A regional education authority will tender for a small walking humanoid robot that pupils aged 12 and over program themselves. Teachers want code to end in something the whole class can see: a robot that walks, crouches, waves, nods and looks about. It must also see, hear, speak, show messages and measure the distance to what is ahead. Pupils program it from phones and tablets over the school's wireless network.

It will be used on desks and floors, and it will fall over. One press must stop all drives, and they must stay off until someone tells the robot to start again. A teacher changes the battery with an ordinary screwdriver; pupils must not be able to reach it by hand. Schools repair robots themselves, so one worn joint must not mean a new robot.

The authority already owns chargers and a prop kit. The props have round 15 mm stems, 40 mm long between two 25 mm collars, one of which unscrews.

This is a middle-priced teaching aid: cost matters, but so does surviving several school years.

| Target or limit | Value |
|---|---|
| Yearly volume | 5,000 |
| Cupboard bay, robot standing with arms down | 600 mm high, 300 wide, 250 deep |
| Mass, ready for use | 3 kg at most |
| Prop in each hand, held out at shoulder height | 0.1 kg |
| Head turn | at least 60° each way |
| Floor edges to step over | 10 mm |
| Run time at 33 W average | 0.7 h |
| On-board supply | 11.1 V nominal |
| Charger | 12.6 V, 1 A, 5.5 × 2.1 mm plug |
| Falls | usable after falling from standing, in any direction |
| Surroundings | dry rooms, 10 to 35 °C |
| Battery standard | IEC 62133-2 |

## Design

**What one leg has to hold**

Walking sets the drives, because for part of each step one leg carries everything. I budget 1.39 kg for torso, head and arms and 0.53 kg for each leg, 2.45 kg in all. With a 0.1 kg prop in each hand, and hip axes 72 mm apart, the standing hip must hold 9.81 × (1.59 × 0.036 + 0.53 × 0.072) = 0.94 N m in roll. I allow 1.13 N m for lean and posture.

The arm asks less. Held straight out with a prop 225 mm from the shoulder, it needs 9.81 × (0.1 × 0.225 + 0.11 × 0.18 + 0.11 × 0.065) = 0.49 N m.

A smaller arm servo would do, but it would need its own forks, clamps and spares. I use one bus servo at all 16 limb joints, so one kind of spare serves them all. Its motor gives 0.0052 N m per ampere through 369:1. That is 1.2 N m at 0.63 A, which it can hold for long, and 2.3 N m at the 1.2 A limit; its speed is 37 rpm. The neck gets two smaller servos of 0.5 N m. Even if all 140 g of head and neck sat 40 mm from the axis, they would need only 0.055 N m.

**Which joints, and where**

Each leg has hip roll, hip pitch, knee, ankle pitch and ankle roll. Each arm has shoulder roll, shoulder pitch and elbow. With neck yaw and pitch, that makes 18 axes. A hip yaw would turn the robot neatly, but it costs two more servos and another joint in the most heavily loaded place. I leave it out and accept that the robot turns by shuffling.

Roll and pitch axes that meet in a point would make the simplest arithmetic. But each servo has a 12 mm nose radius with its shaft right through, so two noses can't share a place. A double fork sets the axes 29 mm apart, which leaves 4.1 mm of web between the two gaps. The same piece serves shoulder, hip and ankle.

The thigh holds two servos. Tail to tail in line they need at least 2 × 62 = 124 mm. I lay the knee servo across the thigh instead, with its shaft 85 mm below and 44 mm behind the hip, so hip to knee is 96 mm. The price is knee torque. On one leg, with the thigh upright and the weight over the hip, it is 2.33 × 9.81 × 0.044 = 1.0 N m. Tilting the thigh 27° forward puts the knee under the hip, and that load nearly vanishes. A one-legged crouch at the hip's 78° limit puts the knee 74 mm ahead and takes 1.7 N m. The servo can give that, but not for long.

The ankle roll servo lies flat in the foot and points outward, so the axis is only 22 mm above the floor. The foot becomes 114 mm wide and 143 long. The inner edges stand 16 mm apart, so the weight needs to shift only about 28 mm to lie 20 mm inside one sole. With the weight 45 mm ahead of the ankle, still 30 mm short of the toe, the ankle takes 2.44 × 9.81 × 0.045 = 1.1 N m.

**Servos as bones**

Covers that carried the loads would save pieces, but a cracked cover would then disable a limb. So the servo cases are the bones, joined by forks and plates of PA6-GF30, and the ABS covers only protect them.

Each end of a servo shaft carries a metal wedge that seats without play in a tapered slot of the fork. At peak torque each wedge passes on 1.15 N m over 13.5 mm of length and about 2.7 mm of width: 1150 × 6 / (2.7 × 13.5²) = 14 MPa, which the filled nylon bears, as it breaks at about 100 MPa even when moist from the air. Link forks at elbow and knee grip the next servo's tail, 101 mm from axis to axis. Two thigh plates join the crossed tails.

In the torso, two frames 2.2 mm thick close from front and back over the four roll servos. The same clamp halves that hold the limb covers take the frames' spigots.

A head mounted straight on the yaw shaft would put a sideways fall, which I estimate at 8 N m, into an 8 mm shaft. So an acetal collar of 34 mm runs in a deck between the frames and takes the tilt; the shaft only turns it.

The hand is a fixed hollow C with a 15.7 mm eye. A gripper would add a drive to each arm, and the props don't need one: the stem goes through and the collar is screwed back on.

**Moulds**

Five thousand robots need 30,000 double forks, 20,000 link forks and 140,000 clamp halves a year. Folded metal brackets would need cutting, bending and joining one by one, so I injection-mould the skeleton and the covers alike. Shell walls are about 2 mm with a degree of draft. Limb covers are channels open toward the robot's middle, which draw straight outward; their screws enter from the inner side. Covers and feet need left and right moulds, but hands and ears serve both sides, and a shoulder cover turned round fits the other shoulder's rear. Sole pads and the battery's foam are die cut.

**Current, leads and the stop**

The pack is three lithium cells: 11.1 V × 3.0 Ah = 33.3 Wh. With every drive at its limit, the servos draw 16 × 1.2 + 2 × 0.35 = 19.9 A; the pack gives 15 A steadily and 25 A for 10 s, behind a 20 A fuse.

Each limb is one bus chain. A leg can draw 5 × 1.2 = 6 A, so I use latching 8 A plugs and 20 AWG ribbons. The noses fill the forks, so the ribbons pass outside the joints, with slack in a bow. A screwed clip squeezes each limb ribbon by 0.3 mm behind its plug at a servo, to keep flexing out of the contacts.

The stop button opens the servo rail, which stays open until the controller is told to restart. Button, power switch and charging socket lie in bays 6 mm deep, so the robot doesn't land on them. Camera, round display, ultrasonic module, speakers, microphone and switches are bought. Three boards serve power and motion, the Wi-Fi processor, and the head.

**Putting it together**

Limbs are built first: leads and clips, forks onto wedges, clamps, then covers. The yaw servo and its collar go into the front frame, the four limbs onto its spigots, and the back frame closes over them with ten through screws. Shoulder covers, main board and chest follow, then motion board, back shell, head and battery. For service, a limb cover comes off by its inner screws. The back shell stands 60 mm off while still plugged in.

**Against the brief**

One thing named below isn't in the model yet: the guard round the desk top.

- Volume: moulding suits 5,000 a year. Cost: not costed; pieces, moulds and assembly must be priced before the tender.
- Moves: the 18 axes allow walking, crouching, waving, nodding and looking about; balance in walking is to be tested.
- Senses, speech and messages: camera, microphone, speakers, display and ultrasonic module are in the model.
- Programming from phones and tablets: not shown; it has to be tried on a school's network.
- Cupboard: met. 505 mm high with legs stretched, 247 wide over the forearms, and 180 deep at most.
- Mass: met at about 2.45 kg, an estimate; the finished pieces may add 0.1.
- Props: met. 0.49 N m against 1.2 held for long.
- Head turn: met, 80° each way.
- Floor edges: to be tested. I plan a 16 mm foot lift.
- Run time: met by calculation. 33.3 / 33 = 1.01 h with a new pack, and with a fifth of that lost, 11.1 × 3.0 × 0.8 / 33 = 0.81 h. Cells of 2.2 Ah would give 0.74 h when new, but only 0.59 h by then. The 3.0 Ah cells have the same size and current, but they cost more, and charging at 1 A takes over 3 h.
- Supply and charger: met. 11.1 V, with a 5.5 × 2.1 mm socket for 12.6 V at 1 A.
- Stop: met by the latched rail.
- Use on desks: missed. The servos have no brakes, so a stopped robot sags and may fall. From a desk it could land on a pupil, so before release it needs a guard round the desk top, too high for it to topple over and closed at the bottom, so that it can't slide out once it has sagged. The guard's height, its hold on the desk and the knock it must stand have still to be worked out, for the desks that the schools have. Until then the robot stays on the floor.
- Battery access: met. The door has two screws, one off the middle so that it fits one way only.
- Repair: met. Every servo can be changed with a screwdriver, though one for hip roll, shoulder roll or neck yaw means opening the torso.
- Several school years: not shown. Wear of gears, fork slots and screw threads, and flexing of the ribbons, need an endurance test, for which the authority has yet to name the yearly hours.
- Falls: to be tested. Ribs behind the kneecap pass a forward fall on to the thigh plates.
- Surroundings: dry rooms suit it, as the joints have no seals; motor heat at 35 °C is to be tested.
- IEC 62133-2: to be tested, on the pack.

The weak spots come from my own choices. The hip works at 1.13 of the 1.2 N m that it can hold, and another 0.1 kg in the torso would make that 1.17. This stays open: before release I must weigh the pieces and work out the motor's heat at 35 °C, and fit a stronger motor if the margin goes. There is no hip yaw and no grip. The thigh meets the chest near 80°, so the controller must narrow hip pitch when the leg rolls inward. It must also narrow shoulder pitch when the arm is raised high.

design.py (build123d, millimetres) builds the pieces and their assembly, and ends with product, the parts list, where each made piece names the folder of its shop programs. Its other words: bodies: what moves as one, the first standing still; joins: how the copies of a body hold; joints: a tree, each at 0 in the pose drawn; cables: drawn only; order: each copy with the way it comes from, and how far; show: about six seconds of the product at work; yearly: how many are made in a year; spec: the ratings, loads, sizes and flows of such a product; drives: what moves each axis; tools: tool points with their payload; balances: it walks, flies, swims or balances. Part 1 of 4:

FILE: design.py
"""Educational humanoid with 18 bus servos. Link coordinates: x to the robot's left, y to its back, z up, limbs hanging."""

import functools
import math

from build123d import *


# Skeleton
HIP_X = 36  # hip roll axes, each side of the middle; the torso's origin lies between them
SHOULDER_X, SHOULDER_Z = 93, 100  # shoulder roll axes
CROSS = 29  # between the two axes of a double fork
LINK = 101  # shoulder pitch to elbow, and knee to ankle pitch
THIGH, KNEE_BACK = 85, 44  # the knee lies this far below and behind the hip pitch axis
SOLE = 22  # ankle roll axis above the floor
NECK_Z, NECK_AHEAD = 160, 8  # neck pitch axis, above the hips and ahead of the yaw axis
SIDES = {"right": -1, "left": 1}

# Ranges from upright. Forks and covers end those of shoulder pitch, elbow, hip pitch and inward ankle roll
# The controller narrows two of them, clear of the covers: shoulder pitch by 0.6 degrees for each degree of roll past 55,
# and hip pitch by 1.5 for each degree of inward roll past 7
RANGES = {"neck yaw": (-80, 80), "neck pitch": (-25, 25), "shoulder roll": (0, 100), "shoulder pitch": (-90, 90), "elbow": (-20, 90),
          "hip roll": (-15, 45), "hip pitch": (-30, 78), "knee": (0, 120), "ankle pitch": (-50, 55), "ankle roll": (-12, 25)}

STRIDE = {"neck yaw": 2, "neck pitch": 10,
          "right shoulder roll": 7, "right shoulder pitch": -10, "right elbow": 58, "right hip roll": 4, "right hip pitch": 73, "right knee": 39,
          "left shoulder roll": 26, "left shoulder pitch": 44, "left elbow": 86, "left hip roll": 6, "left hip pitch": 51}

# Mouldings
WALL = 2
PLATE = 2.2  # glass-filled frames
DRAFT = 1  # degrees
BORE_DRAFT = 0.6
GRIP_DRAFT = 0.5  # of faces that wedge onto a servo
GRIP = 0.04  # by which such faces are tight
LEAD_IN = 0.4
FIT = 0.1  # between pieces that locate each other
SEAM = 0.15  # round trim that lies in a recess
BOND = 0.05  # cement line
PILOT, CLEAR, HEAD_ROOM = 1.75, 2.4, 4.6  # holes for the 2.2 tapping screws and for M2
CLOSE = 2.2  # holes for the M2 screws that pass a joint's torque on
DRIVER_WAY = 5.5
BOSS = 4.6
TOWER = 8.4  # hollow post with a screw at its floor

# Limb servo: the shaft lies along x, the case hangs toward -z
NOSE_R, NOSE_W, NOSE_EDGE = 12, 16, 5.5
SERVO_W, SERVO_T = 32, 24
SERVO_SHOULDER, WAIST_FROM, WAIST_TO, SERVO_L = 13, 34, 49, 62  # from the shaft
WAIST_STEP = 1
TAIL_W = 27
TAIL_HOLES = [(-7.5, -56), (7.5, -56)]  # y, z: M2 in both sides
FACE_HOLES = [(-10, -20), (10, -20), (0, -55)]  # x, z: M2 in both faces
LAMP_Z = -24
SHAFT_D, SHAFT_END, SHAFT_TAP = 10, 11.3, 7
HORN_W, HORN_FROM, HORN_TO, HORN_IN, HORN_TAPER = 8, -6, 7.5, 8.2, 2  # a metal wedge on each end of the shaft, which presses on the fork with 14 MPa at peak torque
M2_TAP = 6.5

# Neck servo, laid out like the limb servo
SMALL_W, SMALL_T, SMALL_NOSE, SMALL_L, SMALL_SHAFT_END = 24, 22, 10, 22, 15
SMALL_SHAFT_D, SMALL_FLATS = 8, 5.9
SMALL_HOLES = [(-7, -15), (7, -15)]
YAW_SERVO_Z = 96
PH_NOSE, PH_HEAD, PH_IN, PH_OUT, PH_AT = (3.4, 6.9), (4.5, 7.8), 4.85, 2, 4.7  # JST PH, 3 poles at 2 mm: two sockets in its tail

# Forks: the axis is x, the base lies toward +z
FORK_W, FORK_R, FORK_PLAY = 32, 10, 0.45
FORK_RIM, FORK_FLOOR, FORK_SEAT = 1.8, 12.8, 13.5  # the shaft screws bear at the seat
CHEEK = 2.5  # under a shaft screw's head in the neck
FORK_CORE = (8, 2.4, 11.8, 9.5)  # pocket at a double fork's root: width, height, z, x of its floor
SADDLE, SADDLE_DEPTH = 3, 12  # the U that grips a servo's tail
LIP_H, LIP_END, LIP_R, PLATE_LAP = 6, 2.3, 2, 0.2  # the same on a thigh plate, which stands a little proud of it

# Servo clamp
EAR_Y, EAR_D, EAR_SEAT, EAR_ROOT = 16.5, 7.4, 14.5, 1.5
EAR_SPIGOT_D, EAR_SPIGOT_L = 4.9, 2.5  # on one ear; it presses into the other half's opposite ear
CLAMP_SLIT = 0.3  # stays open between the halves, so that the screws squeeze the servo
EAR_Z = (WAIST_FROM + WAIST_TO) / 2
CLAMP_X = SERVO_W / 2 - WAIST_STEP + PLATE
EARS = [(-EAR_Y, -EAR_Z), (EAR_Y, -EAR_Z)]

# Bus plugs, Molex Nano-Fit with 3 poles, 8 A. Two headers lie in lanes on a plinth on the servo's side, and open opposite ways
HEADER_W, HEADER_T, HEADER_L, HEADER_HIGH = 8.44, 3.48, 8.5, 6.34
PLUG_PITCH, PLUG_TOWER, PLUG_W, PLUG_T, PLUG_IN, PLUG_OUT, PLUG_PLAY = 2.5, 2.3, 8, 3, 7, 7.5, 0.05
LATCH_W, LATCH_T, LATCH_BARB, LATCH_AT = 3.6, 0.8, 0.6, 3  # the barb catches this far behind the header's mouth
LANE, PLINTH_W, PLINTH_L, PLINTH_Z = 7, 22.6, WAIST_FROM - SERVO_SHOULDER, -(WAIST_FROM + SERVO_SHOULDER) / 2  # it lies flush with the clamp
PLUG_X, PLUG_MOUTH = CLAMP_X + PLUG_T / 2 + PLUG_PLAY, HEADER_L - PLINTH_L / 2
STRAND_D, THIN_STRAND_D = 1.5, 1.2  # a bus lead is a ribbon of three strands, 20 AWG in the limbs and 24 AWG in the neck
CLIP_T, JAW_L, JAW_SQUEEZE = 3.3, 2.2, 0.3  # the lead clip presses each ribbon onto the plinth, just behind its plug

# Limb covers. Rows: z, front y, back y, width of the front face, of the back face, side, its setback in front, behind, crown of the side,
# and the degrees by which the row rises toward the back, if it does
COVER_INNER, COVER_CORNER = -16, 3
UPPER_ARM_ROWS = [(2, -23, 23, 18, 19, 26, 9, 7, 27), (-82, -23, 23, 23, 19, 26.5, 3, 7, 27.5)]
UPPER_ARM_EDGE = [(-26, -20), (-19.5, -20, 1), (-16, -10, 4), (10, -3, 3), (17, -4, 2), (19.5, -21.5, 1), (26, -21.5), (26, -77), (-26, -77)]
FOREARM_ROWS = [(8, -23, 23, 21, 17, 26, 5, 8, 27), (-34, -23, 23, 22, 18, 27.5, 7, 7, 31), (-76, -23, 23, 26, 21, 29, 3, 5, 30)]
FOREARM_EDGE = [(-26, -12.5), (-19.5, -12.5, 1), (-17, 1, 3), (10, 5, 4), (26, 3.5), (26, -70.3), (-26, -70.3)]
FOREARM_END = (17.2, -67.8)  # x, z: the wall that closes the cover beside the wrist
SHIN_ROWS = [(0, -23, 23, 16, 15, 25, 7, 9, 28), (-60, -23, 23, 18, 18, 26.5, 6.5, 6.5, 29), (-100, -23, 23, 18.5, 20, 29, 8, 6, 32)]
SHIN_EDGE = [(-26, -22), (-19.5, -22, 1), (-13, -13, 6), (6, -5, 10), (19, -10, 3), (26, -10), (26, -87), (19.5, -87, 1), (17, -94, 2), (-12, -95, 3), (-18, -88, 1), (-26, -88)]
SHIN_CORNER = [(-17, -80), (4, -88.5), (-17, -89)]  # x, z: cut from the front wall, to clear the foot when the ankle rolls
REST_T, REST_IN, REST_SIDE, REST_DOWN = 1, 8.2, SERVO_T / 2 + 0.3, 9
GEARBOX_REST, SADDLE_REST, CLIP_REST = (-28.5, REST_SIDE, REST_DOWN), (-60.3, REST_IN, TAIL_W / 2 + SADDLE + 2 * FIT), (-30, 4)  # z, y, x; z, width: ribs that pass a knock on to the servo
COVER_RESTS = [GEARBOX_REST, SADDLE_REST, (SADDLE_REST[0], REST_SIDE, REST_DOWN)]
GUSSET_L, GUSSET_T = 12, 1.1
KNEE_RESTS_Z, KNEE_REST_Y, KNEE_REST_T, KNEE_REST_FROM = (-80, -93), -9.5, 1.3, -17.5  # ribs from the knee's wall, floor and facet to the edges of both thigh plates
THIGH_RIBS = [(-52, -17.8), (-52, 15.9), (-62, -21), (-62, 15.9)]  # z, y: more such ribs, in its front and back wall beside the hip servo's tail
THIGH_INNER = -19.5
THIGH_ROWS = [(0, -23.5, 24, 13, 15, 24, 7, 7, 29), (-28, -24, 24, 14, 16, 27, 8, 8, 34), (-60, -26, 24, 14, 16, 26.5, 9, 8, 31.5, 15),
              (-76, -34.5, 24, 14, 22, 30, 17, 2, 36, 18), (-116, -33.3, 24, 13, 22, 26.5, 18, 2, 33.5, 16), (-123, -33, 24, 11.5, 12, 22, 18, 8, 28.5, 16)]
KNEE_FACET = [(-35, -108), (-22, -118.5)]
THIGH_HEM = (18, -107)
THIGH_EDGE = [(-40, -17.5), (-20, -17.5, 1), (-15, -9, 5), (8, -5, 8), (17, -9, 3), (19.5, -17.5, 1), (28, -17.5), (28, -64), (19.5, -68, 2), THIGH_HEM, KNEE_FACET[1], KNEE_FACET[0], (-40, -104)]
KNEE_TRIM_L, KNEE_TRIM_W, KNEE_TRIM_T = 34, 14.5, 2.6

# Hand, in the forearm's coordinates
WRIST_Z, WRIST_TRIM_T = -70, 3
HAND_W, HAND_WALL = 29, 1.7  # hollow, in two halves with a seam
HAND_EDGE = [(-11.5, WRIST_Z - WRIST_TRIM_T, 1), (18.5, WRIST_Z - WRIST_TRIM_T, 6), (18.5, -101, 3), (13, -109, 4), (-10, -109, 4), (-12.5, -101, 3), (-12.5, -89, 3)]
GRIP_AT, GRIP_D, GRIP_GAP = (2, -95), 16, 4
HAND_SCREWS = [(-5.5, -79.5), (5.5, -79.5)]
TONGUE_W, TONGUE_T = 17.6, 3
GUARD_X, GUARD_END, GUARD_BEVEL = 22.5, -100, 2.4

# Foot. Rows: z, inner x, outer x, toe y, heel y, corner radii (inner toe, outer toe, outer heel, inner heel)
PAD_T = 1.5
FOOT_BOTTOM, FOOT_TOP = PAD_T - SOLE, 15
FOOT_ROWS = [(FOOT_BOTTOM, -28, 86, -75, 68, 15, 50, 28, 24), (-15, -27, 84, -73, 66, 15, 49, 27, 23), (-7, -24.5, 76.5, -68, 59, 14, 44, 24, 20),
             (5, -22, 71.5, -63, 52, 13, 41, 21, 17), (10, -21, 70, -57, 49, 13, 38, 20, 16), (14, -19, 66.5, -44, 46, 12, 33, 18, 14), (FOOT_TOP, -15, 61, -32, 42, 11, 26, 15, 11)]
STRIPE_LEVELS, STRIPE_T, STRIPE_SUNK = (-6, 0, 5), 1.2, 0.8
STRIPE_EDGE = [(-90, -8), (-53, -8), (-42, -4.5, 10), (-26, 11), (-90, 11)]  # y, z
FLANK_EDGE = [(-24, 13), (-23, -9.5, 8), (0, -10, 60), (44, 1, 20), (62, 1.5), (62, 13)]  # the hollow in the outer side, upright in front
HEEL_STEPS, HEEL_STEP_Y, HEEL_STEP_H, HEEL_STEP_SUNK = (1.5, 7.5), 36, 4.5, 0.7  # two ledges round the inner corner of the heel, which run out upward
ANKLE_SLOT = [(-40, -14.5), (29, -14.5, 1.5), (29, 28, 1.5), (13, 28, 1.5), (13, 14.5, 1), (-40, 14.5)]
ANKLE_SLOT_FLOOR = -11
ANKLE_DISH, ANKLE_DISH_DEPTH = [(-40, -23.5), (41, -23.5, 3), (41, 31, 3), (-40, 31)], 1.4
FOOT_SCREWS = [(x, y) for x in (-5, 42) for y in (-32, 32)]
SOLE_RIBS_X, SOLE_RIBS_Y, SOLE_RIB_T, SOLE_RIB_H = (-5, 8, 20, 31, 42, 55), (-48, -32, -10, 10, 32, 48), 1.5, 5.5  # through the screw towers

# Torso shells. Rows: z, half width, y where the side ends, crease x and y, edge of the front x and y, y in the middle, rise of the inner wall
CHEST_BACK = -24
CHEST_ROWS = [(128, 46, -34, 43, -37, 30, -39, -39, 0), (112, 54, -39, 47, -50, 26, -54, -54, -0.7), (97, 60, -43, 54, -60, 26, -66, -66.5, -0.6),
              (86, 60.5, -44, 55, -61, 26, -66.5, -67, 0), (48, 59, -43, 54, -58, 26, -65, -65.5, 0.2), (31, 56, -41, 51, -53, 26, -58.5, -59, 1.2),
              (26, 47.5, -37, 42, -49, 24, -54.5, -55, 1.2), (17, 47, -37, 42, -49, 24, -54.5, -55, -0.6), (11, 51, -38, 46, -50, 24, -57, -57.5, -0.6),
              (1, 50, -37, 45, -49, 24, -55.5, -56, 0.4), (-11, 45, -33, 41, -43, 20, -50, -51, 0.5), (-23, 40, -29, 36, -36, 16, -44, -45, 0)]
CHEST_EDGE = [(8, -21, 1), (16, -10, 1), (36, -10, 10), (70, -1), (70, 126), (30, 126, 1), (22, 118, 1)]  # x, z, left half
CHEST_SIDE = [(-10, 135), (-31, 135), (-33, 81, 1), (-23, 78), (-23, 62), (-37, 58, 2), (-38, 38, 2), (-23, 35), (-23, 29), (-28, 25, 1), (-28, 17, 1), (-23, 11), (-23, 3), (-40, -9), (-40, -30), (-10, -30)]  # y, z
DISPLAY_Z, DISH_D, DISH_FLOOR, DISPLAY_D = 80, 47, -56, 38
WING_EDGE = [(15, 80.5), (28, 82), (51, 88.5), (53.5, 94.5), (24, 94.5), (13, 87.5)]
TAB_EDGE = [(-12, 68), (-12, 55), (-6.5, 43), (6.5, 43), (12, 55), (12, 68)]
WING_FACET = [(27.5, 84), (49, 89.6), (50.7, 93), (27.5, 93)]
TAB_FACET = [(-9, 54.5), (-6.4, 48), (-5, 45), (5, 45), (6.4, 48), (9, 54.5)]
RIB_PANEL = [(24, 31.5), (49, 31.5), (51.5, 46), (31, 46)]
COLLAR_PANEL = [(-29, 123), (-26, 112), (-23.5, 97), (23.5, 97), (26, 112), (29, 123)]
BUCKLE = [(-18, 4), (-17, -8), (-6.5, -22), (6.5, -22), (17, -8), (18, 4)]
TRIM_SUNK, TRIM_PROUD = 0.6, 1
SONAR_X, SONAR_Z, SONAR_D, SONAR_FACE = 11.5, 17, 12, -60
SONAR_PANEL = [(-21, 2, 2), (21, 2, 2), (25, 18, 3), (20, 35, 2), (-20, 35, 2), (-25, 18, 3)]
SONAR_SCREWS = [(-21, SONAR_Z), (21, SONAR_Z)]
DISPLAY_SCREWS = [(-20, 60), (20, 60)]
MODULE_Y = -50  # display and sonar boards
BACK_FRONT, BACK_Y = 21.5, 58
BACK_ROWS = [(125, 44, 34, 41, 38, 24, 42, 42, -0.6), (108, 54, 41, 51, 49, 42, BACK_Y, BACK_Y, -0.8), (76, 59, 42, 55, 49, 49, BACK_Y, BACK_Y, 0), (46, 59, 42, 55, 49, 49, BACK_Y, BACK_Y, 0.3),
             (33, 54, 41, 51, 49, 44, BACK_Y, BACK_Y, 1), (26, 48, 40, 46, 48, 42, BACK_Y, BACK_Y, 1), (17, 47, 39, 44, 48, 38, BACK_Y, BACK_Y, -0.6), (11, 51, 39, 47, 48, 38, BACK_Y, BACK_Y, -0.6),
             (-1, 50, 38, 46, 47, 36, BACK_Y, BACK_Y, 0.8), (-11, 44, 31, 40, 41, 30, 49, 49, 0.6)]
BACK_EDGE = [(70, -9), (70, 123)]  # a roof closes the top
BACK_SIDE = [(10, 135), (32, 135), (34, 66, 2), (28, 52, 2), (20.5, 42), (20.5, 36), (24.5, 30, 1), (24.5, 15, 1), (20.5, 4), (20.5, -20), (10, -20)]
BATTERY_W, BATTERY_H, BATTERY_T, BATTERY_Z, BATTERY_Y = 56, 68, 19, 43, 33.6
BATTERY_PLAY = 0.5
PACK_PLUG_X, PACK_PLUG_Z, PACK_PLUG_W, PACK_PLUG_T, PACK_PLUG_L = 10.5, 52, 12, 5.2, 12  # mates with the pack's MR30 socket
FOAM_W, FOAM_L, FOAM_R, FOAM_T, FOAM_X = 18, 46, 3, 5, -8  # squeezed by 30%
FOAM_SEAT = 1.9  # the door is dished over the foam
DOOR_SCREWS = [(0, 3.5), (-14, 82.5)]  # one is off the middle, so that the door fits one way only
PANEL_Y, BAY_EDGE = 52, [(32.7, 43, 3), (70, 43), (70, 77), (32.7, 77, 3)]  # a bay on each side keeps the controls off the floor when the robot lies or falls on its back
ROCKER_AT, STOP_AT, JACK_AT = (40.5, 60), (-41, 67.5), (-41, 51)
STOP_D, STOP_DEPTH, STOP_TAB = 12, 18, 5

# Torso frames, x and z
FRAME_IN = CLAMP_X + FIT
FRAME_OUT = FRAME_IN + PLATE
FRAME_EDGE = [(44, 27, 3), (57, 35, 3), (57, 46, 2), (50, 52, 3), (50, 73, 3), (57.5, 79, 2), (57.5, 127.8, 1.5), (48, 127.8, 1.5), (43, 121, 3)]  # the horn props the shoulder cover
FRAME_SCREWS = [(s * x, z) for s in (-1, 1) for x, z in ((HIP_X - EAR_Y, EAR_Z), (HIP_X + EAR_Y, EAR_Z), (SHOULDER_X - EAR_Z, SHOULDER_Z - EAR_Y), (SHOULDER_X - EAR_Z, SHOULDER_Z + EAR_Y))]
CHEST_SCREWS, CHEST_POST = [(-44, 70), (44, 70), (-11, 32), (11, 32)], -45  # a driver reaches them between the servos, through the back frame
CHEST_PINS = [(-20, 109), (20, 109)]
BACK_SCREWS, BACK_POST = [(-45, 91), (45, 91), (-37, 38), (37, 38)], 25
YAW_SCREWS = [(-z, YAW_SERVO_Z + x) for x, z in SMALL_HOLES]
DECK_W, DECK_TOP, DECK_T, DECK_WALL_X, DECK_WALL_H = 62, 121, 3, 24.6, 18  # each frame carries half of the deck in which the neck runs
DECK_SCREWS, DECK_TUBE, DECK_SPIGOT, DECK_THREAD = [(-21.5, 116.5), (21.5, 116.5)], 6.6, 4.4, -13  # the screws cut their thread from this y on
DECK_LEAD_X, DECK_GRIP = 28.6, 1.05  # a slit that grips the lead to the head
NECK_WAY = (27.5, 82)
LEDGE_W, LEDGE_T, LEDGE_Y = 86, 1.6, 24.5  # it laps under the back shell's roof
JOINT_GUARD, GUARD_T = (35.6, 11, 2, (2.5, 88)), 1.3  # walls that box in the solder joints of the pack's leads and of the fuse holder
BOARD_T, BOARD_CORNER = 1.6, 2
MAIN_BOARD, MAIN_AT, MAIN_HOLES = (70, 58), (0, -25, 67), [(x, y) for x in (-31, 31) for y in (-20, 25)]
MAIN_SOCKETS = {"link": (0, -24), "display": (-17, -12), "sonar": (19, -23), "camera": (19, 14), "eyes": (-21, 14)}
MOTION_BOARD, MOTION_AT, MOTION_HOLES = (76, 36), (0, 30, 101), [(-33, -10), (33, -10), (0, 14)]
MOTION_SOCKETS = {"pack": (-10.5, -14), "panel": (-14.5, 5.7), "link": (29, 13), "neck": (-31, 13.7), "left arm": (-32, 2), "right arm": (32, 2), "left leg": (-24.5, -12), "right leg": (24.5, -12)}
PIGTAIL_PITCH, PIGTAIL_HOLE = 6, 2.15  # the pack's three leads are soldered in, and their roots sealed with silicone

# Neck collar: a spool that runs in the frames' deck and takes every load on the head, so that the yaw shaft only turns it
NECK_SEAT, COLLAR_D, COLLAR_T = 124, 34, 2.5
HUB_D, HUB_PLAY, GROOVE_DRAFT, STEM_D, NECK_SPIGOT, NECK_SPIGOT_L = 25.6, 0.2, 3, 11.6, 5, 1.6
GROOVE_PLAY = 0.15  # under the deck, so that the collar turns freely
STEM_GRIP = 0.1  # by which the stem is tight across the shaft's flats
NECK_POST = (20, 21, 2, (0, -3.5))
COLLAR_SCREWS = [(x, y) for x in (-4.7, 4.7) for y in (-8.7, 1.7)]

# Shoulder covers
LOBE_AT, LOBE_R, LOBE_FACE, LOBE_BACK = (85, 116.5), 22, -31, -19
LOBE_STEP, LOBE_STEP_X = [(3, 85), (3, 118), (-17, 118), (-25, 110, 3), (-25, 85)], 74  # y, z: the rim steps back beside the fork, and lets the arm's lead pass
BRIDGE_FACE, BRIDGE_TOP = -27, 131
BRIDGE_EDGE = [(27, 98), (80, 98), (80, 140), (47, 140), (27, 120, 4)]
RING_OUT, RING_IN = 16, 12.4
COVER_SCREWS = [(35, 112), (45, 105)]

# Head, about the neck pitch axis. Rows: z, half width, face y, back y, fullness of the face
SKULL_Z, SKULL_R, CREST_T = 21, 43, 4
HEAD_ROWS = [(-21, 22, -36, 23, 2), (-10, 32, -41, 33, 2.1), (2, 38.5, -43, 39.5, 2.2), (16, 42.4, -43, 42.6, 2.15)]
JAW_EDGE = [(7, -19, 8), (22, -9.5, 8), (50, -9.5), (50, 70)]
NAPE_Z = -12
EYE_X, EYE_Z, EYE_D, PUPIL_X, PUPIL_D, EYE_FLOOR, EYE_T = 18.5, 18, 26, 16, 11, -29.5, 2.2
EYE_SHOULDER, EYE_LEDGE = 1.1, 1.4  # the eye's shoulder and the ledge that it is cemented to
MOUTH = [(0, -8.5, 1.8), (6, -1.5, 0.8), (-6, -1.5, 0.8)]
BROW_EDGE, BROW_STEP = [(8, 30.5, 5), (17, 36, 12), (29, 33.5, 15), (39, 25), (50, 25), (50, -25)], 0.7  # the face lies a step under the helmet
CREST_TILT, CREST_LAND = 18, SKULL_R + 1.4
CROWN_Z = 52.4  # the rear shell ends here, and slides out under the crest
CREST_EDGE = [(14, 0), (15, 9), (19, 17), (27, 21), (42, 24), (60, 31), (82, 41.5), (99.5, 41.6), (116.5, 34.5), (128.6, 19), (132.6, 0)]  # degrees up from the brow, degrees to the side
CREST_CROWN = [(22, 0), (23, 5), (26, 10), (32, 13), (44, 17), (61, 24), (82, 33), (99, 34), (112, 28), (122, 15), (125, 0)]
SCOOP_AT, SCOOP_EDGE, SCOOP_FLOOR = 40, [(-6.5, -12, 6), (6.5, -12, 6), (10, 18), (-10, 18)], (0, 2.5, 0.7)  # round the camera: degrees up, outline, and the shift of its floor, which runs out at the top
CAMERA_Z, CAMERA_Y, LENS_Y, PEEPHOLE = 48, -22, -35.5, 5
EAR_AT, EAR_TILT = (28.5, 0, 11), 10
EAR_PROFILE = [(22.2, -2), (21.3, 10), (21.1, 12.5, 3), (18, 17.5, 2), (14, 20, 1.5)]  # radius, height
EAR_FULLNESS = 2.2  # the skirt squares off toward the face
EAR_SEATS, EAR_SEAT_T = [(-9, 1), (28, 46)], 1.3  # heights of the pads that the ears stand on
SEAM_TONGUES = (22, 42)  # degrees up the seam; they locate the rear shell in the face shell
SPEAKER_D, SPEAKER_SEAT = 28, 15
HEAD_FRAME_Y = -SMALL_T / 2
FACE_SCREWS, REAR_SCREWS, REAR_POST = [(-21, 37), (21, 37)], [(-18, 27), (18, 27)], 1
CAMERA_SCREWS = [(-8, CAMERA_Z - 2), (8, CAMERA_Z - 2)]
EYE_BOARD, EYE_BOARD_AT, EYE_HOLES = (54, 18), (0, -19, EYE_Z), [(-23.5, 0), (23.5, 0)]
EYE_SOCKETS = {"main": (0, 5), "left speaker": (22, 5.7), "right speaker": (-22, 5.7), "microphone": (0, -5.7)}  # those for the speakers lie flat and open upward, clear of the eyes
MIC_Z, MIC_Y = -4, -33


# ---------------------------------------------------------------- outlines and drafted bodies

def spot(axis, a, b, level):
    return Vector({"X": (level, a, b), "Y": (a, level, b), "Z": (a, b, level)}[axis])


def corners(points):
    """Each corner of a closed outline with the way back, the way on and its radius."""
    flat = [Vector(p[0], p[1]) for p in points]
    return [(here, flat[k - 1] - here, flat[(k + 1) % len(flat)] - here, points[k][2] if len(points[k]) > 2 else 0) for k, here in enumerate(flat)]


def outline(points, axis="Z", level=0):
    """A closed wire through (a, b) or (a, b, corner radius), square to the axis."""
    every = corners(points)
    wanted = [r / math.tan(math.radians(back.get_angle(on)) / 2) for _, back, on, r in every]
    room = [min(1, (on.length - 0.2) / max(wanted[k] + wanted[(k + 1) % len(every)], 0.01)) for k, (_, _, on, _) in enumerate(every)]
    runs = []
    for k, (here, back, on, r) in enumerate(every):
        share, half = min(room[k - 1], room[k]), math.radians(back.get_angle(on)) / 2
        back, on = back.normalized(), on.normalized()
        run = [here + back * wanted[k] * share, here + (back + on).normalized() * r * share * (1 / math.sin(half) - 1), here + on * wanted[k] * share] if r else [here]
        runs.append([spot(axis, p.X, p.Y, level) for p in run])
    edges = []
    for run, following in zip(runs, runs[1:] + runs[:1]):
        if len(run) > 1:
            edges.append(Edge.make_three_point_arc(*run))
        edges.append(Edge.make_line(run[-1], following[0]))
    return Wire(edges)


def inset(points, by):
    """The outline moved inward; outward if by is negative."""
    every = corners(points)
    hand = math.copysign(1, sum(here.cross(on).Z for here, _, on, _ in every))
    moved = []
    for here, back, on, r in every:
        first, second = Vector(back.Y, -back.X).normalized() * hand, Vector(-on.Y, on.X).normalized() * hand
        there = here + (first + second) * (by / (1 + first.dot(second)))
        moved.append((there.X, there.Y, r and max(r - by * math.copysign(1, on.cross(back).Z * hand), 0.25)))
    return moved


def slope(length, draft=DRAFT):
    return abs(length) * math.tan(math.radians(draft))


def stacked(axis, *layers):
    """A solid ruled through (outline, level) layers."""
    return Solid.make_loft([outline(points, axis, level) for points, level in layers], ruled=True)


def drafted(points, axis, start, end, draft=DRAFT):
    """An outline extruded from start to end, narrowing by the draft."""
    return stacked(axis, (points, start), (inset(points, slope(end - start, draft)), end))


def peg(axis, at, d, start, end, draft=BORE_DRAFT):
    """A round post or hole, d across at start, narrowing by the draft toward end."""
    origin = spot(axis, *at, start)
    base = Plane(origin, z_dir=spot(axis, *at, end) - origin)
    if not draft:
        return Solid.make_cylinder(d / 2, abs(end - start), base)
    return Solid.make_cone(d / 2, d / 2 - slope(end - start, draft), abs(end - start), base)


def pegs(axis, places, d, start, end, draft=BORE_DRAFT):
    return [peg(axis, at, d, start, end, draft) for at in places]


def spigot(axis, at, d, start, end):
    """A drafted post with a lead-in at its end."""
    with BuildPart() as post:
        add(peg(axis, at, d, start, end))
        chamfer(min(post.edges().filter_by(GeomType.CIRCLE), key=lambda edge: edge.radius), 0.3)
    return post.part


def bore(axis, at, d, mouth, floor):
    """A drafted hole with a lead-in at its mouth."""
    return peg(axis, at, d, mouth, floor) + peg(axis, at, d + 2 * LEAD_IN, mouth, mouth + math.copysign(2 * LEAD_IN, floor - mouth), 45)


def ring(points):
    """A smooth closed curve through the points."""
    return Wire([Edge.make_spline(points, periodic=True, parameters=list(range(len(points) + 1)))])


def turned(profile):
    """A solid of revolution about z from (radius, height) corners."""
    return Solid.revolve(Face(outline(profile, "Y")), 360, Axis.Z)


def oblong(width, height, radius=0, at=(0, 0)):
    return [(at[0] + a * width / 2, at[1] + b * height / 2, radius) for a, b in ((-1, -1), (1, -1), (1, 1), (-1, 1))]


def both_sides(half):
    return half + [(-p[0], *p[1:]) for p in reversed(half)]


def other_hand(piece):
    with BuildPart() as part:
        add(piece.mirror(Plane.YZ))
    return part.part


def row_at(rows, z):
    """The sizes at height z, on curves that pass through the rows and never overshoot them."""
    steps = [b[0] - a[0] for a, b in zip(rows, rows[1:])]
    rates = [[(v - u) / h for u, v in zip(a, b)] for a, b, h in zip(rows, rows[1:], steps)]
    slopes = [rates[0], *([2 * p * q / (p + q) if p * q > 0 else 0 for p, q in zip(a, b)] for a, b in zip(rates, rates[1:])), rates[-1]]
    k = min(max(sum(z >= r[0] for r in rows) - 1, 0), len(steps) - 1)
    t, h = (z - rows[k][0]) / steps[k], steps[k]
    return [(1 + 2 * t) * (1 - t) ** 2 * a + t * (1 - t) ** 2 * h * p + t * t * (3 - 2 * t) * b + t * t * (t - 1) * h * q for a, b, p, q in zip(rows[k], rows[k + 1], slopes[k], slopes[k + 1])]


# ---------------------------------------------------------------- servos, plugs and screws (bought)

LANES = [Pos(0, 0, PLINTH_Z) * Rot(turn, 0, 0) for turn in (0, 180)]  # one leads to the servo's nose and one to its tail, each along its own z
SOCKETS = [lane * Pos(PLUG_X, -LANE, PLUG_MOUTH) for lane in LANES]
CLIP_SCREW = (0, PLINTH_Z)
LATCH_TOP, HOOK = HEADER_HIGH - HEADER_T / 2, HEADER_T / 2 + FIT


def plug_towers(play=0):
    return [drafted(oblong(PLUG_TOWER + play, PLUG_TOWER + play, 0, (0, k * PLUG_PITCH)), "Z", 0, -PLUG_IN - play, 0) for k in (-1, 0, 1)]


@functools.cache
def bus_header():
    """Its mouth lies at the origin. The ramp on which the latch catches stands between two guards."""
    with BuildPart() as header:
        add(drafted(oblong(HEADER_T, HEADER_W), "Z", 0, -HEADER_L, 0))
        add(drafted([(HEADER_T / 2, -0.8), (HOOK + LATCH_BARB, PLUG_PLAY - LATCH_AT), (HEADER_T / 2, PLUG_PLAY - LATCH_AT)], "Y", -LATCH_W / 2, LATCH_W / 2, 0))
        for s in (-1, 1):
            add(drafted([(HEADER_T / 2, 0), (LATCH_TOP, 0), (LATCH_TOP, -LATCH_AT - 2), (HEADER_T / 2, -HEADER_L)], "Y", s * (LATCH_W / 2 + 0.2), s * (LATCH_W / 2 + 0.8), 0))
        add(plug_towers(2 * PLUG_PLAY), mode=Mode.SUBTRACT)
    return header.part


def make_servo_case():
    half = SERVO_T / 2
    with BuildPart() as case:
        with BuildSketch(Plane.YZ):  # round nose, necked so that a fork swings past square
            with BuildLine():
                neck, touch = 9.3, (NOSE_R * math.cos(math.radians(12)), -NOSE_R * math.sin(math.radians(12)))
                ThreePointArc(touch, (0, NOSE_R), (-touch[0], touch[1]))
                Polyline(touch, (neck, -SERVO_SHOULDER - 1), (-neck, -SERVO_SHOULDER - 1), (-touch[0], touch[1]))
            make_face()
        extrude(amount=NOSE_W / 2, both=True)
        fillet([e for e in case.edges() if abs(e.center().X) > NOSE_W / 2 - 0.1 and e.center().Z > -SERVO_SHOULDER], NOSE_EDGE)
        gearbox = oblong(SERVO_W, SERVO_T, 2)
        add(stacked("Z", (oblong(SERVO_W - 1, SERVO_T - 4, 2), -SERVO_SHOULDER), (gearbox, -SERVO_SHOULDER - 2), (gearbox, -WAIST_FROM)))
        add(drafted(inset(gearbox, WAIST_STEP), "Z", -WAIST_FROM, -WAIST_TO, 0))  # waist for the clamp
        tail = oblong(TAIL_W, SERVO_T, 1.5)
        add(stacked("Z", (tail, -WAIST_TO), (tail, 0.8 - SERVO_L), (inset(tail, 0.8), -SERVO_L)))
        add(peg("X", (0, 0), SHAFT_D + 0.1, -NOSE_W, NOSE_W, 0), mode=Mode.SUBTRACT)
        for s in (-1, 1):
            add(pegs("X", TAIL_HOLES, 2, s * TAIL_W / 2, s * (TAIL_W / 2 - M2_TAP), 0), mode=Mode.SUBTRACT)
            add(pegs("Y", FACE_HOLES, 2, s * half, s * (half - M2_TAP), 0), mode=Mode.SUBTRACT)
        plinth = oblong(PLINTH_W, PLINTH_L, 0, CLIP_SCREW)
        add(stacked("X", (inset(plinth, 2), SERVO_W / 2 - 2), (plinth, SERVO_W / 2 + 0.3), (plinth, CLAMP_X)))
        with Locations(*SOCKETS):
            add(bus_header())
        add(peg("X", CLIP_SCREW, 2, CLAMP_X, CLAMP_X - M2_TAP, 0), mode=Mode.SUBTRACT)
        add(peg("X", (0, LAMP_Z), 3.5, -SERVO_W / 2, 1 - SERVO_W / 2, 0), mode=Mode.SUBTRACT)  # status lamp
    return case.part


def horn_section(z, play=0):
    """Both horns seen along z, as one oblong; they narrow toward the fork's base."""
    return oblong(2 * (SHAFT_END - z * slope(1, BORE_DRAFT)), HORN_W + 2 * (play - z * slope(1, HORN_TAPER)))


def make_servo_shaft():
    with BuildPart() as shaft:
        add(stacked("Z", (horn_section(HORN_FROM), HORN_FROM), (horn_section(HORN_TO - 0.6), HORN_TO - 0.6), (inset(horn_section(HORN_TO), 0.6), HORN_TO)))
        Box(2 * HORN_IN, SERVO_T, SERVO_T, mode=Mode.SUBTRACT)
        Cylinder(SHAFT_D / 2, 2 * HORN_IN, rotation=(0, 90, 0))
        add([peg("X", (0, 0), 3, s * (SHAFT_END + 1), s * (SHAFT_END - SHAFT_TAP), 0) for s in (-1, 1)], mode=Mode.SUBTRACT)
    return shaft.part


SMALL_SOCKETS = [Pos(0, s * PH_AT, -SMALL_L) for s in (-1, 1)]


def make_neck_servo_case():
    with BuildPart() as case:
        add(drafted([(-SMALL_T / 2, -SMALL_L, 1.5), (SMALL_T / 2, -SMALL_L, 1.5), (SMALL_T / 2, SMALL_NOSE, 7), (-SMALL_T / 2, SMALL_NOSE, 7)], "X", -SMALL_W / 2, SMALL_W / 2, 0))
        chamfer(case.faces().filter_by(Axis.X).edges(), 0.8)
        add(peg("X", (0, 0), SMALL_SHAFT_D + 0.1, -SMALL_W, SMALL_W, 0), mode=Mode.SUBTRACT)
        for s in (-1, 1):
            add(pegs("Y", SMALL_HOLES, 2, s * SMALL_T / 2, s * (SMALL_T / 2 - M2_TAP), 0), mode=Mode.SUBTRACT)
        with Locations(*SMALL_SOCKETS):
            add(drafted(oblong(*PH_NOSE), "Z", 0, PH_IN + FIT, 0), mode=Mode.SUBTRACT)
    return case.part


def make_neck_servo_shaft():
    with BuildPart() as shaft:
        Cylinder(SMALL_SHAFT_D / 2, 2 * SMALL_SHAFT_END, rotation=(0, 90, 0))
        chamfer(shaft.edges().filter_by(GeomType.CIRCLE), 0.3)
        with Locations(*[(s * (SMALL_W / 2 + 2), t * (SMALL_FLATS / 2 + 2), 0) for s in (-1, 1) for t in (-1, 1)]):
            Box(4, 4, SMALL_SHAFT_D, mode=Mode.SUBTRACT)  # flats that drive the fork
        add([peg("X", (0, 0), 3, s * SMALL_SHAFT_END, s * (SMALL_SHAFT_END - SHAFT_TAP), 0) for s in (-1, 1)], mode=Mode.SUBTRACT)
    return shaft.part


def make_bus_plug():
    """The latch rocks on a post; a thumb on its rear end frees the plug."""
    under, post, tip = LATCH_TOP - LATCH_T, PLUG_OUT / 2, -LATCH_AT - 1.6
    latch = [(PLUG_T / 2, post), (under, post), (under, -LATCH_AT), (HOOK, -LATCH_AT), (HOOK + 1, tip), (LATCH_TOP, tip),
             (LATCH_TOP, PLUG_OUT - 0.5), (under, PLUG_OUT - 0.5), (under, post + LATCH_T), (PLUG_T / 2, post + LATCH_T)]
    with BuildPart() as plug:
        add(drafted(oblong(PLUG_T, PLUG_W, 0.3), "Z", 0, PLUG_OUT, 0))
        add(plug_towers())
        add(drafted(latch, "Y", -LATCH_W / 2, LATCH_W / 2, 0))
    return plug.part


def make_neck_plug():
    with BuildPart() as plug:
        add(drafted(oblong(*PH_HEAD, 0.3), "Z", 0, -PH_OUT, 0))
        add(drafted(inset(oblong(*PH_NOSE), -GRIP / 2), "Z", 0, PH_IN, 0))
        chamfer(plug.faces().sort_by(Axis.Z)[-1].edges(), 0.3)
    return plug.part


def screw(d, length, head, high, point):
    """Pan head with a cross recess; the shank points to -z."""
    with BuildPart() as part:
        add(turned([(0, -length), (d / 2 - point[0], -length), (d / 2, point[1] - length), (d / 2, 0), (head / 2, 0), (head / 2, high * 0.45), (head * 0.3, high), (0, high)]))
        with Locations((0, 0, high)):
            Box(head * 0.5, d * 0.22, high * 1.2, mode=Mode.SUBTRACT)
            Box(d * 0.22, head * 0.5, high * 1.2, mode=Mode.SUBTRACT)
    return part.part


def make_shaft_screw():
    return screw(3, 8, 5.6, 2.4, (0.35, 0.36))


def make_servo_screw():
    return screw(2, 8, 4, 1.6, (0.25, 0.24))


def make_neck_screw():
    return screw(2, 14, 4, 1.6, (0.25, 0.24))


def tapping_screw(length):
    return screw(2.2, length, 4.2, 1.83, (0.9, 1.76))


def make_short_screw():
    return tapping_screw(6.5)


def make_shell_screw():
    return tapping_screw(9.5)


def make_clamp_screw():
    return tapping_screw(35)


def make_frame_screw():
    return tapping_screw(40)


# ---------------------------------------------------------------- forks, clamps and brackets

def cheek_outline(*base):
    """A fork's cheek seen along its axis: round about the shaft, widening to the base corners given."""
    return both_sides([(FORK_R - 0.1, -FORK_R, FORK_R - 0.1), *base])


CROSS_CHEEK = cheek_outline((FORK_R + 0.35, CROSS / 2))
TAIL_END = LINK - SERVO_L  # a link fork meets its servo here
LINK_PARTING = TAIL_END - SADDLE / 2
LINK_CHEEK = cheek_outline((SERVO_T / 2, LINK_PARTING), (SERVO_T / 2 - 0.3, TAIL_END + SADDLE_DEPTH, 2))
SADDLE_X = TAIL_W / 2 + SADDLE


@functools.cache
def fork_gap():
    """Room for a servo's nose between the cheeks, and the tapered slots in which its horns wedge without play."""
    inner, floor, mouth = NOSE_W / 2 + FORK_PLAY, NOSE_R + FORK_PLAY, -FORK_R - 1
    with BuildPart() as gap:
        add(drafted(both_sides([(inner + slope(floor - mouth, BORE_DRAFT), mouth), (inner, floor, NOSE_EDGE)]), "Y", -FORK_W / 2, FORK_W / 2, 0))
        add(stacked("Z", *[(horn_section(z, -GRIP), z) for z in (HORN_TO + 0.2, HORN_FROM - 1)], (inset(horn_section(mouth), -0.7), mouth)))
    return gap.part


@functools.cache
def cheek_pockets():
    """The hollows in the outer sides of both cheeks, round the screw seats."""
    hollow = inset(cheek_outline((FORK_R + 0.2, 9.5, 3)), FORK_RIM)
    with BuildPart() as pockets:
        for s in (-1, 1):
            add(drafted(hollow, "X", s * (FORK_W / 2 + 1), s * FORK_FLOOR, 2))
            add(peg("X", (0, 0), 8.4, s * (FORK_FLOOR - 1), s * FORK_SEAT, 5), mode=Mode.SUBTRACT)
            add(peg("X", (0, 0), 3.3, s * (FORK_W / 2), s * (SHAFT_END - 0.5), 0))
    return pockets.part


@functools.cache
def half_cross():
    with BuildPart() as fork:
        add(drafted(CROSS_CHEEK, "X", -FORK_W / 2 - 1, FORK_W / 2 + 1, 0))
        add(drafted(both_sides([(FORK_W / 2, -FORK_R - 1), (FORK_W / 2, 7, 8), (FORK_R - 0.5, CROSS / 2)]), "Y", -FORK_W / 2, FORK_W / 2, 0), mode=Mode.INTERSECT)
        add(fork_gap(), mode=Mode.SUBTRACT)
        add(cheek_pockets(), mode=Mode.SUBTRACT)
        wide, high, z, floor = FORK_CORE
        add([drafted(oblong(wide, high, 1, (0, z)), "X", s * FORK_W / 2, s * floor) for s in (-1, 1)], mode=Mode.SUBTRACT)
    return fork.part


UPPER_FORK = Plane((0, 0, 0), x_dir=(0, 1, 0), z_dir=(0, 0, -1)).location
LOWER_FORK = Pos(0, 0, -CROSS)


def make_double_fork():
    """Two forks back to back, a quarter turn apart: shoulder, hip and ankle."""
    with BuildPart() as fork:
        with Locations(UPPER_FORK, LOWER_FORK):
            add(half_cross())
    return fork.part


@functools.cache
def saddle_gap():
    top = TAIL_END + SADDLE_DEPTH + 1
    return drafted(both_sides([(TAIL_W / 2 + 0.02, TAIL_END, 0.5), (TAIL_W / 2 + 0.16, top - 1.8), (TAIL_W / 2 + 1, top)]), "Y", -FORK_W / 2, FORK_W / 2, 0)


def make_link_fork():
    """Elbow and knee fork, on a boxed neck, with a saddle for the tail of the next servo."""
    neck_x, top = 13, TAIL_END + SADDLE_DEPTH + 1
    with BuildPart() as fork:
        add(drafted(LINK_CHEEK, "X", -FORK_W, FORK_W, 0))
        front = [(FORK_W / 2, -FORK_R - 1), (FORK_W / 2, 8, 8), (neck_x, 14, 2), (neck_x, TAIL_END - SADDLE, 1), (SADDLE_X, TAIL_END - SADDLE, 2), (SADDLE_X, top)]
        add(drafted(both_sides(front), "Y", -FORK_W / 2, FORK_W / 2, 0), mode=Mode.INTERSECT)
        add([fork_gap(), saddle_gap()], mode=Mode.SUBTRACT)
        add(cheek_pockets(), mode=Mode.SUBTRACT)
        box = both_sides([(8.6, 14.8, 1.5), (9.4, TAIL_END - SADDLE, 1.5)])
        for s in (-1, 1):
            add(drafted(box, "X", s * (neck_x + 1.5), s * 1.2), mode=Mode.SUBTRACT)
            add(drafted(oblong(16, 8, 1.5, (0, 13.5)), "X", s * (FORK_W / 2 + 1), s * 10.2), mode=Mode.SUBTRACT)
            add(pegs("X", [(y, LINK + z) for y, z in TAIL_HOLES], CLOSE, s * SADDLE_X, s * TAIL_W / 2, 0), mode=Mode.SUBTRACT)
    return fork.part


WAIST_Y = SERVO_T / 2 - WAIST_STEP


@functools.cache
def clamp_skin():
    """Each ear stands on a web of its own full width, filleted into the wall."""
    wall, r = WAIST_Y + PLATE, EAR_D / 2
    edge = both_sides([(wall, -WAIST_FROM - FIT, 1), (wall, r - EAR_Z, EAR_ROOT), (EAR_Y + r, r - EAR_Z, r - 0.1),
                       (EAR_Y + r, -r - EAR_Z, r - 0.1), (wall, -r - EAR_Z, EAR_ROOT), (wall, FIT - WAIST_TO, 1)])
    with BuildPart() as skin:
        add(drafted(edge, "X", CLAMP_SLIT / 2, CLAMP_X, BORE_DRAFT))
        add([bore("X", at, HEAD_ROOM + 0.15, CLAMP_X, EAR_SEAT) for at in EARS], mode=Mode.SUBTRACT)
    return skin.part


def make_servo_clamp():
    """One of two like halves that press together round a servo's waist, and stay there; the screws through their ears carry the cover or the frame."""
    inside, face = CLAMP_X - PLATE, CLAMP_SLIT / 2
    with BuildPart() as clamp:
        add(clamp_skin())
        add(drafted(both_sides([(WAIST_Y - GRIP, 0), (WAIST_Y - GRIP, -SERVO_L)]), "X", inside, -1, -GRIP_DRAFT), mode=Mode.SUBTRACT)
        add(peg("X", EARS[0], EAR_SPIGOT_D + GRIP, face, face - EAR_SPIGOT_L))
        add(bore("X", EARS[1], EAR_SPIGOT_D, face, face + EAR_SPIGOT_L), mode=Mode.SUBTRACT)
        add(pegs("X", EARS, CLEAR + 0.4, -EAR_SPIGOT_L, CLAMP_X), mode=Mode.SUBTRACT)
    return clamp.part


@functools.cache
def clip_skin():
    """A Z: its spine lies between the two headers, which keep it from turning, and a jaw crosses the open end of each lane."""
    spine, end = LANE - HEADER_W / 2 - FIT, PLINTH_L / 2
    half = [(spine, end, 0.6), (-PLINTH_W / 2, end, 0.6), (-PLINTH_W / 2, end - JAW_L, 0.6), (-spine, end - JAW_L, 0.8)]
    return drafted([(s * y, PLINTH_Z + s * z, r) for s in (1, -1) for y, z, r in half], "X", CLAMP_X, CLAMP_X + CLIP_T)


def make_lead_clip():
    """One screw draws it down on the plinth, and a ridge in each jaw squeezes a ribbon, so that no pull or flexing reaches the plugs"""
    ridge, end = CLAMP_X + STRAND_D - JAW_SQUEEZE, PLINTH_L / 2
    notch = [(CLAMP_X - 1, end - JAW_L - 0.2), (ridge + 0.9, end - JAW_L - 0.2), (ridge, end - 1.1, 0.8), (ridge, end - 0.4, 0.8), (ridge + 0.5, end + 0.2), (CLAMP_X - 1, end + 0.2)]
    with BuildPart() as clip:
        add(clip_skin())
        with Locations(*LANES):
            add(drafted(notch, "Y", -LANE - 1.5 * STRAND_D - FIT, -LANE + 1.5 * STRAND_D + FIT, 0), mode=Mode.SUBTRACT)
        add(peg("X", CLIP_SCREW, CLEAR, CLAMP_X, CLAMP_X + CLIP_T), mode=Mode.SUBTRACT)
    return clip.part


KNEE_SERVO = Pos(0, KNEE_BACK, -THIGH) * Rot(-90, 0, 0)
LIP_TOP, LIP_BOTTOM, LIP_Y = -WAIST_TO - 1.2, -SERVO_L - LIP_END, SERVO_T / 2 + SADDLE


@functools.cache
def tail_lip():
    """A U that wedges over a servo's tail. It sets the servo's angle and takes the torque, so that the screws only hold it on."""
    root, tip = TAIL_W / 2, TAIL_W / 2 - LIP_H
    seat = both_sides([(SERVO_T / 2 - GRIP, 0), (SERVO_T / 2 - GRIP, -SERVO_L - FIT, 0.3)])
    with BuildPart() as lip:
        add(drafted(both_sides([(LIP_Y, LIP_TOP, 1), (LIP_Y, LIP_BOTTOM, 2)]), "X", root, tip, BORE_DRAFT))
        add(stacked("X", (seat, root), (inset(seat, -slope(LIP_H - 0.8, GRIP_DRAFT)), tip + 0.8), (inset(seat, -0.7), tip)), mode=Mode.SUBTRACT)
    return lip.part


@functools.cache
def make_thigh_plate():
    """Joins the tails of the hip servo and the knee servo, square to each other."""
    rear, front, low = KNEE_BACK + LIP_TOP, KNEE_BACK + LIP_BOTTOM, -THIGH - LIP_Y
    edge = [(LIP_Y, LIP_TOP, 1), (LIP_Y, LIP_BOTTOM, 2), (rear, LIP_BOTTOM, 3), (rear, low, 1), (front, low, LIP_R), (front, -60, 6), (-LIP_Y, LIP_TOP, 1)]
    with BuildPart() as plate:
        add(drafted(inset(edge, -PLATE_LAP), "X", TAIL_W / 2, SADDLE_X))
        add(drafted(oblong(PLATE, 7.5, 0, (-SERVO_T / 2 + 1, (LIP_BOTTOM + LIP_Y - THIGH) / 2)), "X", TAIL_W / 2, TAIL_W / 2 - LIP_H + 1))  # rib between the lips
        with Locations(Location(), KNEE_SERVO):
            add(tail_lip())
            add(drafted(oblong(8, 7, 1, (0, TAIL_HOLES[0][1] - 1)), "X", SADDLE_X, SADDLE_X - 0.6, 10), mode=Mode.SUBTRACT)
            add(pegs("X", TAIL_HOLES, CLOSE, TAIL_W / 2, SADDLE_X, 0), mode=Mode.SUBTRACT)
    return plate.part

def make_thigh_counter_plate():
    return other_hand(make_thigh_plate())


def make_wrist_bracket():
    """Saddle on the elbow servo's tail, with a tongue that the hand closes over."""
    top, base, half = SADDLE_DEPTH - SERVO_L, -SERVO_L, SERVO_T / 2
    body = both_sides([(SADDLE_X + 0.08, top, 1), (SADDLE_X + 0.08, WRIST_Z, 2)])
    with BuildPart() as bracket:
        for s in (-1, 1):
            add(drafted(body, "Y", 0, s * half, BORE_DRAFT))
        for s in (-1, 1):
            add(drafted(both_sides([(TAIL_W / 2 - 0.03, top + 2), (TAIL_W / 2 - 0.03, base, 0.3)]), "Y", 0, s * (half + 1), -BORE_DRAFT), mode=Mode.SUBTRACT)
            add([drafted(oblong(12.5, 3.4, 1, (x, (base + WRIST_Z) / 2)), "Y", s * half, s * 1.2) for x in (-7.4, 7.4)], mode=Mode.SUBTRACT)
        for s in (-1, 1):
            add(drafted(both_sides([(TONGUE_W / 2, WRIST_Z + 1), (TONGUE_W / 2, HAND_SCREWS[0][1] - 3.6, 2)]), "Y", 0, s * TONGUE_T / 2))
            add(pegs("X", TAIL_HOLES, CLEAR, s * (SADDLE_X + 1), s * (TAIL_W / 2 - 1), 0), mode=Mode.SUBTRACT)
        add(pegs("Y", HAND_SCREWS, CLEAR, -TONGUE_T, TONGUE_T, 0), mode=Mode.SUBTRACT)
    return bracket.part


def on_board(at, holes):
    return [(at[0] + x, at[2] + y) for x, y in holes]


def half_deck(way):
    """Half of the neck's bearing, on two walls. The halves meet in the middle, in tubes through which two screws draw them together."""
    root = way * FRAME_IN
    with BuildPart() as deck:
        add(drafted(oblong(DECK_W, DECK_T, 0, (0, DECK_TOP - DECK_T / 2)), "Y", root, 0, GRIP_DRAFT))
        add([drafted(oblong(PLATE, DECK_WALL_H, 0, (s * DECK_WALL_X, DECK_TOP - 1 - DECK_WALL_H / 2)), "Y", root, 0, GRIP_DRAFT) for s in (-1, 1)])
        add(pegs("Y", DECK_SCREWS, DECK_TUBE, root, 0, GRIP_DRAFT))
        add(peg("Z", (0, 0), HUB_D + 2 * HUB_PLAY, DECK_TOP - DECK_T - 1, DECK_TOP + 1, 0), mode=Mode.SUBTRACT)
    return deck.part


@functools.cache
def frame_plate(way):
    """What both torso frames share; way is -1 for the front and 1 for the back"""
    edge, cover_screws = both_sides(FRAME_EDGE), both_sides(COVER_SCREWS)
    rib_top = way * (FRAME_OUT + 1.6)
    with BuildPart() as frame:
        add(drafted(edge, "Y", way * FRAME_IN, way * FRAME_OUT))
        add(half_deck(way))
        add([drafted(oblong(94, 1.5, 0, (0, z)), "Y", way * FRAME_IN, rib_top) for z in (64, 76)])
        add([drafted(oblong(1.5, 88, 0, (x, 74)), "Y", way * FRAME_IN, rib_top) for x in (-9, 9)])
        add([spigot("Y", at, HEAD_ROOM, way * FRAME_IN, way * EAR_SEAT) for at in FRAME_SCREWS])  # into the clamps' ears
        add(pegs("Y", cover_screws, BOSS + 0.4, way * FRAME_IN, way * (-BRIDGE_FACE - WALL)))
        add(pegs("Y", YAW_SCREWS, 5.6, way * FRAME_IN, way * SMALL_T / 2))
        add(pegs("Y", cover_screws, PILOT, way * 30, way * 16, 0), mode=Mode.SUBTRACT)
        add(drafted(oblong(12, 20, 3, (0, 48)), "Y", way * (FRAME_OUT + 1), way * (FRAME_IN - 1)), mode=Mode.SUBTRACT)  # cable way
    return frame.part


def make_front_frame():
    posts = on_board(MAIN_AT, MAIN_HOLES)
    with BuildPart() as frame:
        add(frame_plate(-1))
        add(pegs("Y", FRAME_SCREWS + DECK_SCREWS, BOSS + 0.4, -FRAME_IN, -FRAME_OUT - 2))
        add(pegs("Y", posts, BOSS + 0.4, -FRAME_IN, MAIN_AT[1]))
        add(pegs("Y", CHEST_SCREWS + CHEST_PINS, TOWER + 0.4, -FRAME_IN, CHEST_POST))
        add(pegs("Y", CHEST_SCREWS + CHEST_PINS, DRIVER_WAY, 1 - FRAME_IN, CHEST_POST + WALL), mode=Mode.SUBTRACT)
        add(pegs("Y", CHEST_SCREWS + CHEST_PINS, CLEAR, CHEST_POST + 3, CHEST_POST - 1, 0), mode=Mode.SUBTRACT)
        add(pegs("Y", FRAME_SCREWS + DECK_SCREWS + posts, PILOT, -30, DECK_THREAD + 1, 0), mode=Mode.SUBTRACT)
        add(pegs("Y", DECK_SCREWS, CLEAR + 0.3, 0, DECK_THREAD) + pegs("Y", DECK_SCREWS, DECK_SPIGOT + FIT, 0, -2), mode=Mode.SUBTRACT)
        add(drafted(oblong(DECK_GRIP, 2 * (PH_AT + 1.5 * THIN_STRAND_D + FIT), 0, (DECK_LEAD_X, 0)), "Z", DECK_TOP - DECK_T - 1, DECK_TOP + 1, 0), mode=Mode.SUBTRACT)
        add(pegs("Y", YAW_SCREWS, CLEAR + 0.2, -FRAME_OUT - 1, -10), mode=Mode.SUBTRACT)
    return frame.part


def plug_way():
    """Room in the back frame for a roll servo's plugs, and for the lead that rises from its tail lane."""
    side, end = PLINTH_W / 2 + 0.6, -WAIST_FROM - 0.6
    edge = [(-side, 0), (side, 0), (side, -EAR_Z, 1.5), (LANE - 3, -EAR_Z, 1.5), (LANE - 3, end, 1), (-side, end, 1.5)]
    return drafted(edge, "X", FRAME_IN - FIT, FRAME_OUT + 1, -DRAFT)


def make_back_frame():
    posts, guard = on_board(MOTION_AT, MOTION_HOLES), oblong(*JOINT_GUARD)
    with BuildPart() as frame:
        add(frame_plate(1))
        with Locations(*[place(side) for side in SIDES for place in (hip_servo, shoulder_servo)]):
            add(plug_way(), mode=Mode.SUBTRACT)
        add(pegs("Y", posts, BOSS + 0.4, FRAME_IN, MOTION_AT[1]))
        add(pegs("Y", BACK_SCREWS, BOSS + 0.4, FRAME_IN, BACK_POST))
        add([spigot("Y", at, DECK_SPIGOT, 0, -1.6) for at in DECK_SCREWS])
        add(drafted(oblong(LEDGE_W, LEDGE_T, 0, (0, DECK_TOP - 2 * FIT - LEDGE_T / 2)), "Y", FRAME_IN, LEDGE_Y))
        add(drafted(guard, "Y", FRAME_OUT, MOTION_AT[1] - FIT, BORE_DRAFT) - drafted(inset(guard, GUARD_T), "Y", FRAME_OUT, MOTION_AT[1], -BORE_DRAFT))
        add(pegs("Y", posts + BACK_SCREWS, PILOT + 0.15, MOTION_AT[1] + 1, FRAME_IN - 1), mode=Mode.SUBTRACT)
        add(pegs("Y", FRAME_SCREWS + YAW_SCREWS, CLEAR + 0.2, FRAME_OUT + 1, 10) + pegs("Y", DECK_SCREWS, CLEAR + 0.4, LEDGE_Y, -2), mode=Mode.SUBTRACT)
        add(pegs("Y", CHEST_SCREWS, DRIVER_WAY + 0.1, FRAME_OUT + 3, FRAME_IN - 1), mode=Mode.SUBTRACT)
        add(drafted(oblong(9, 6, 1.5, NECK_WAY), "Y", FRAME_OUT + 1, FRAME_IN - 1), mode=Mode.SUBTRACT)  # the neck's plug goes through here
    return frame.part


COLLAR_FOOT, GROOVE_LOW, GROOVE_HIGH = YAW_SERVO_Z + SMALL_W / 2 + 0.5, DECK_TOP - DECK_T - GROOVE_PLAY, DECK_TOP
COLLAR_UNDER = GROOVE_LOW - COLLAR_T


@functools.cache
def collar_skin():
    """The faces of its groove are flat cones, which leave a slide and bear on the rim of the deck's bore."""
    hub, rim = HUB_D / 2, COLLAR_D / 2
    flare, at = slope(rim - hub, GROOVE_DRAFT), lambda z, *radius: (rim - slope(NECK_SEAT - z), z, *radius)
    return turned([(0, COLLAR_UNDER), at(COLLAR_UNDER), at(GROOVE_LOW - flare, 0.3), (hub, GROOVE_LOW), (hub, GROOVE_HIGH), at(GROOVE_HIGH + flare, 0.3), at(NECK_SEAT), (0, NECK_SEAT)])


def make_neck_collar():
    """Of acetal, which runs dry on the frames. Its stem is pressed on the flats of the yaw shaft, and stays clear of the shaft's end."""
    roof, shaft_end = NECK_SEAT - COLLAR_T, YAW_SERVO_Z + SMALL_SHAFT_END
    with BuildPart() as socket:
        add(bore("Z", (0, 0), SMALL_SHAFT_D + FIT, COLLAR_FOOT, shaft_end + 0.3))
        add(drafted(oblong(STEM_D, SMALL_FLATS - STEM_GRIP), "Z", shaft_end + 0.3, COLLAR_FOOT, -GRIP_DRAFT), mode=Mode.INTERSECT)
    with BuildPart() as collar:
        add(collar_skin())
        add(peg("Z", (0, 0), HUB_D - 2 * COLLAR_T, COLLAR_UNDER, roof, DRAFT), mode=Mode.SUBTRACT)
        add(peg("Z", (0, 0), STEM_D + 0.3, roof, COLLAR_FOOT))
        add(pegs("Z", COLLAR_SCREWS, BOSS + 0.2, roof, COLLAR_UNDER))
        add([socket.part, peg("Z", (0, 0), NECK_SPIGOT + FIT, NECK_SEAT, shaft_end + COLLAR_T)], mode=Mode.SUBTRACT)
        add(pegs("Z", COLLAR_SCREWS, PILOT + 0.05, NECK_SEAT, COLLAR_UNDER + 1), mode=Mode.SUBTRACT)
    return collar.part


NECK_PLATE = NECK_Z - 19
NECK_CHEEK_IN, NECK_CHEEK_OUT = SMALL_W / 2 + 1.2, SMALL_SHAFT_END + CHEEK
NECK_WINDOW = oblong(13, 9, 1, (0, NECK_SEAT + 9))
NECK_TOP = NECK_Z + 8
NECK_CHEEK = [(-NECK_AHEAD - 8.7, NECK_PLATE + 1), (-NECK_AHEAD + 8.7, NECK_PLATE + 1), (-NECK_AHEAD + 7.9, NECK_TOP, 7.9), (-NECK_AHEAD - 7.9, NECK_TOP, 7.9)]
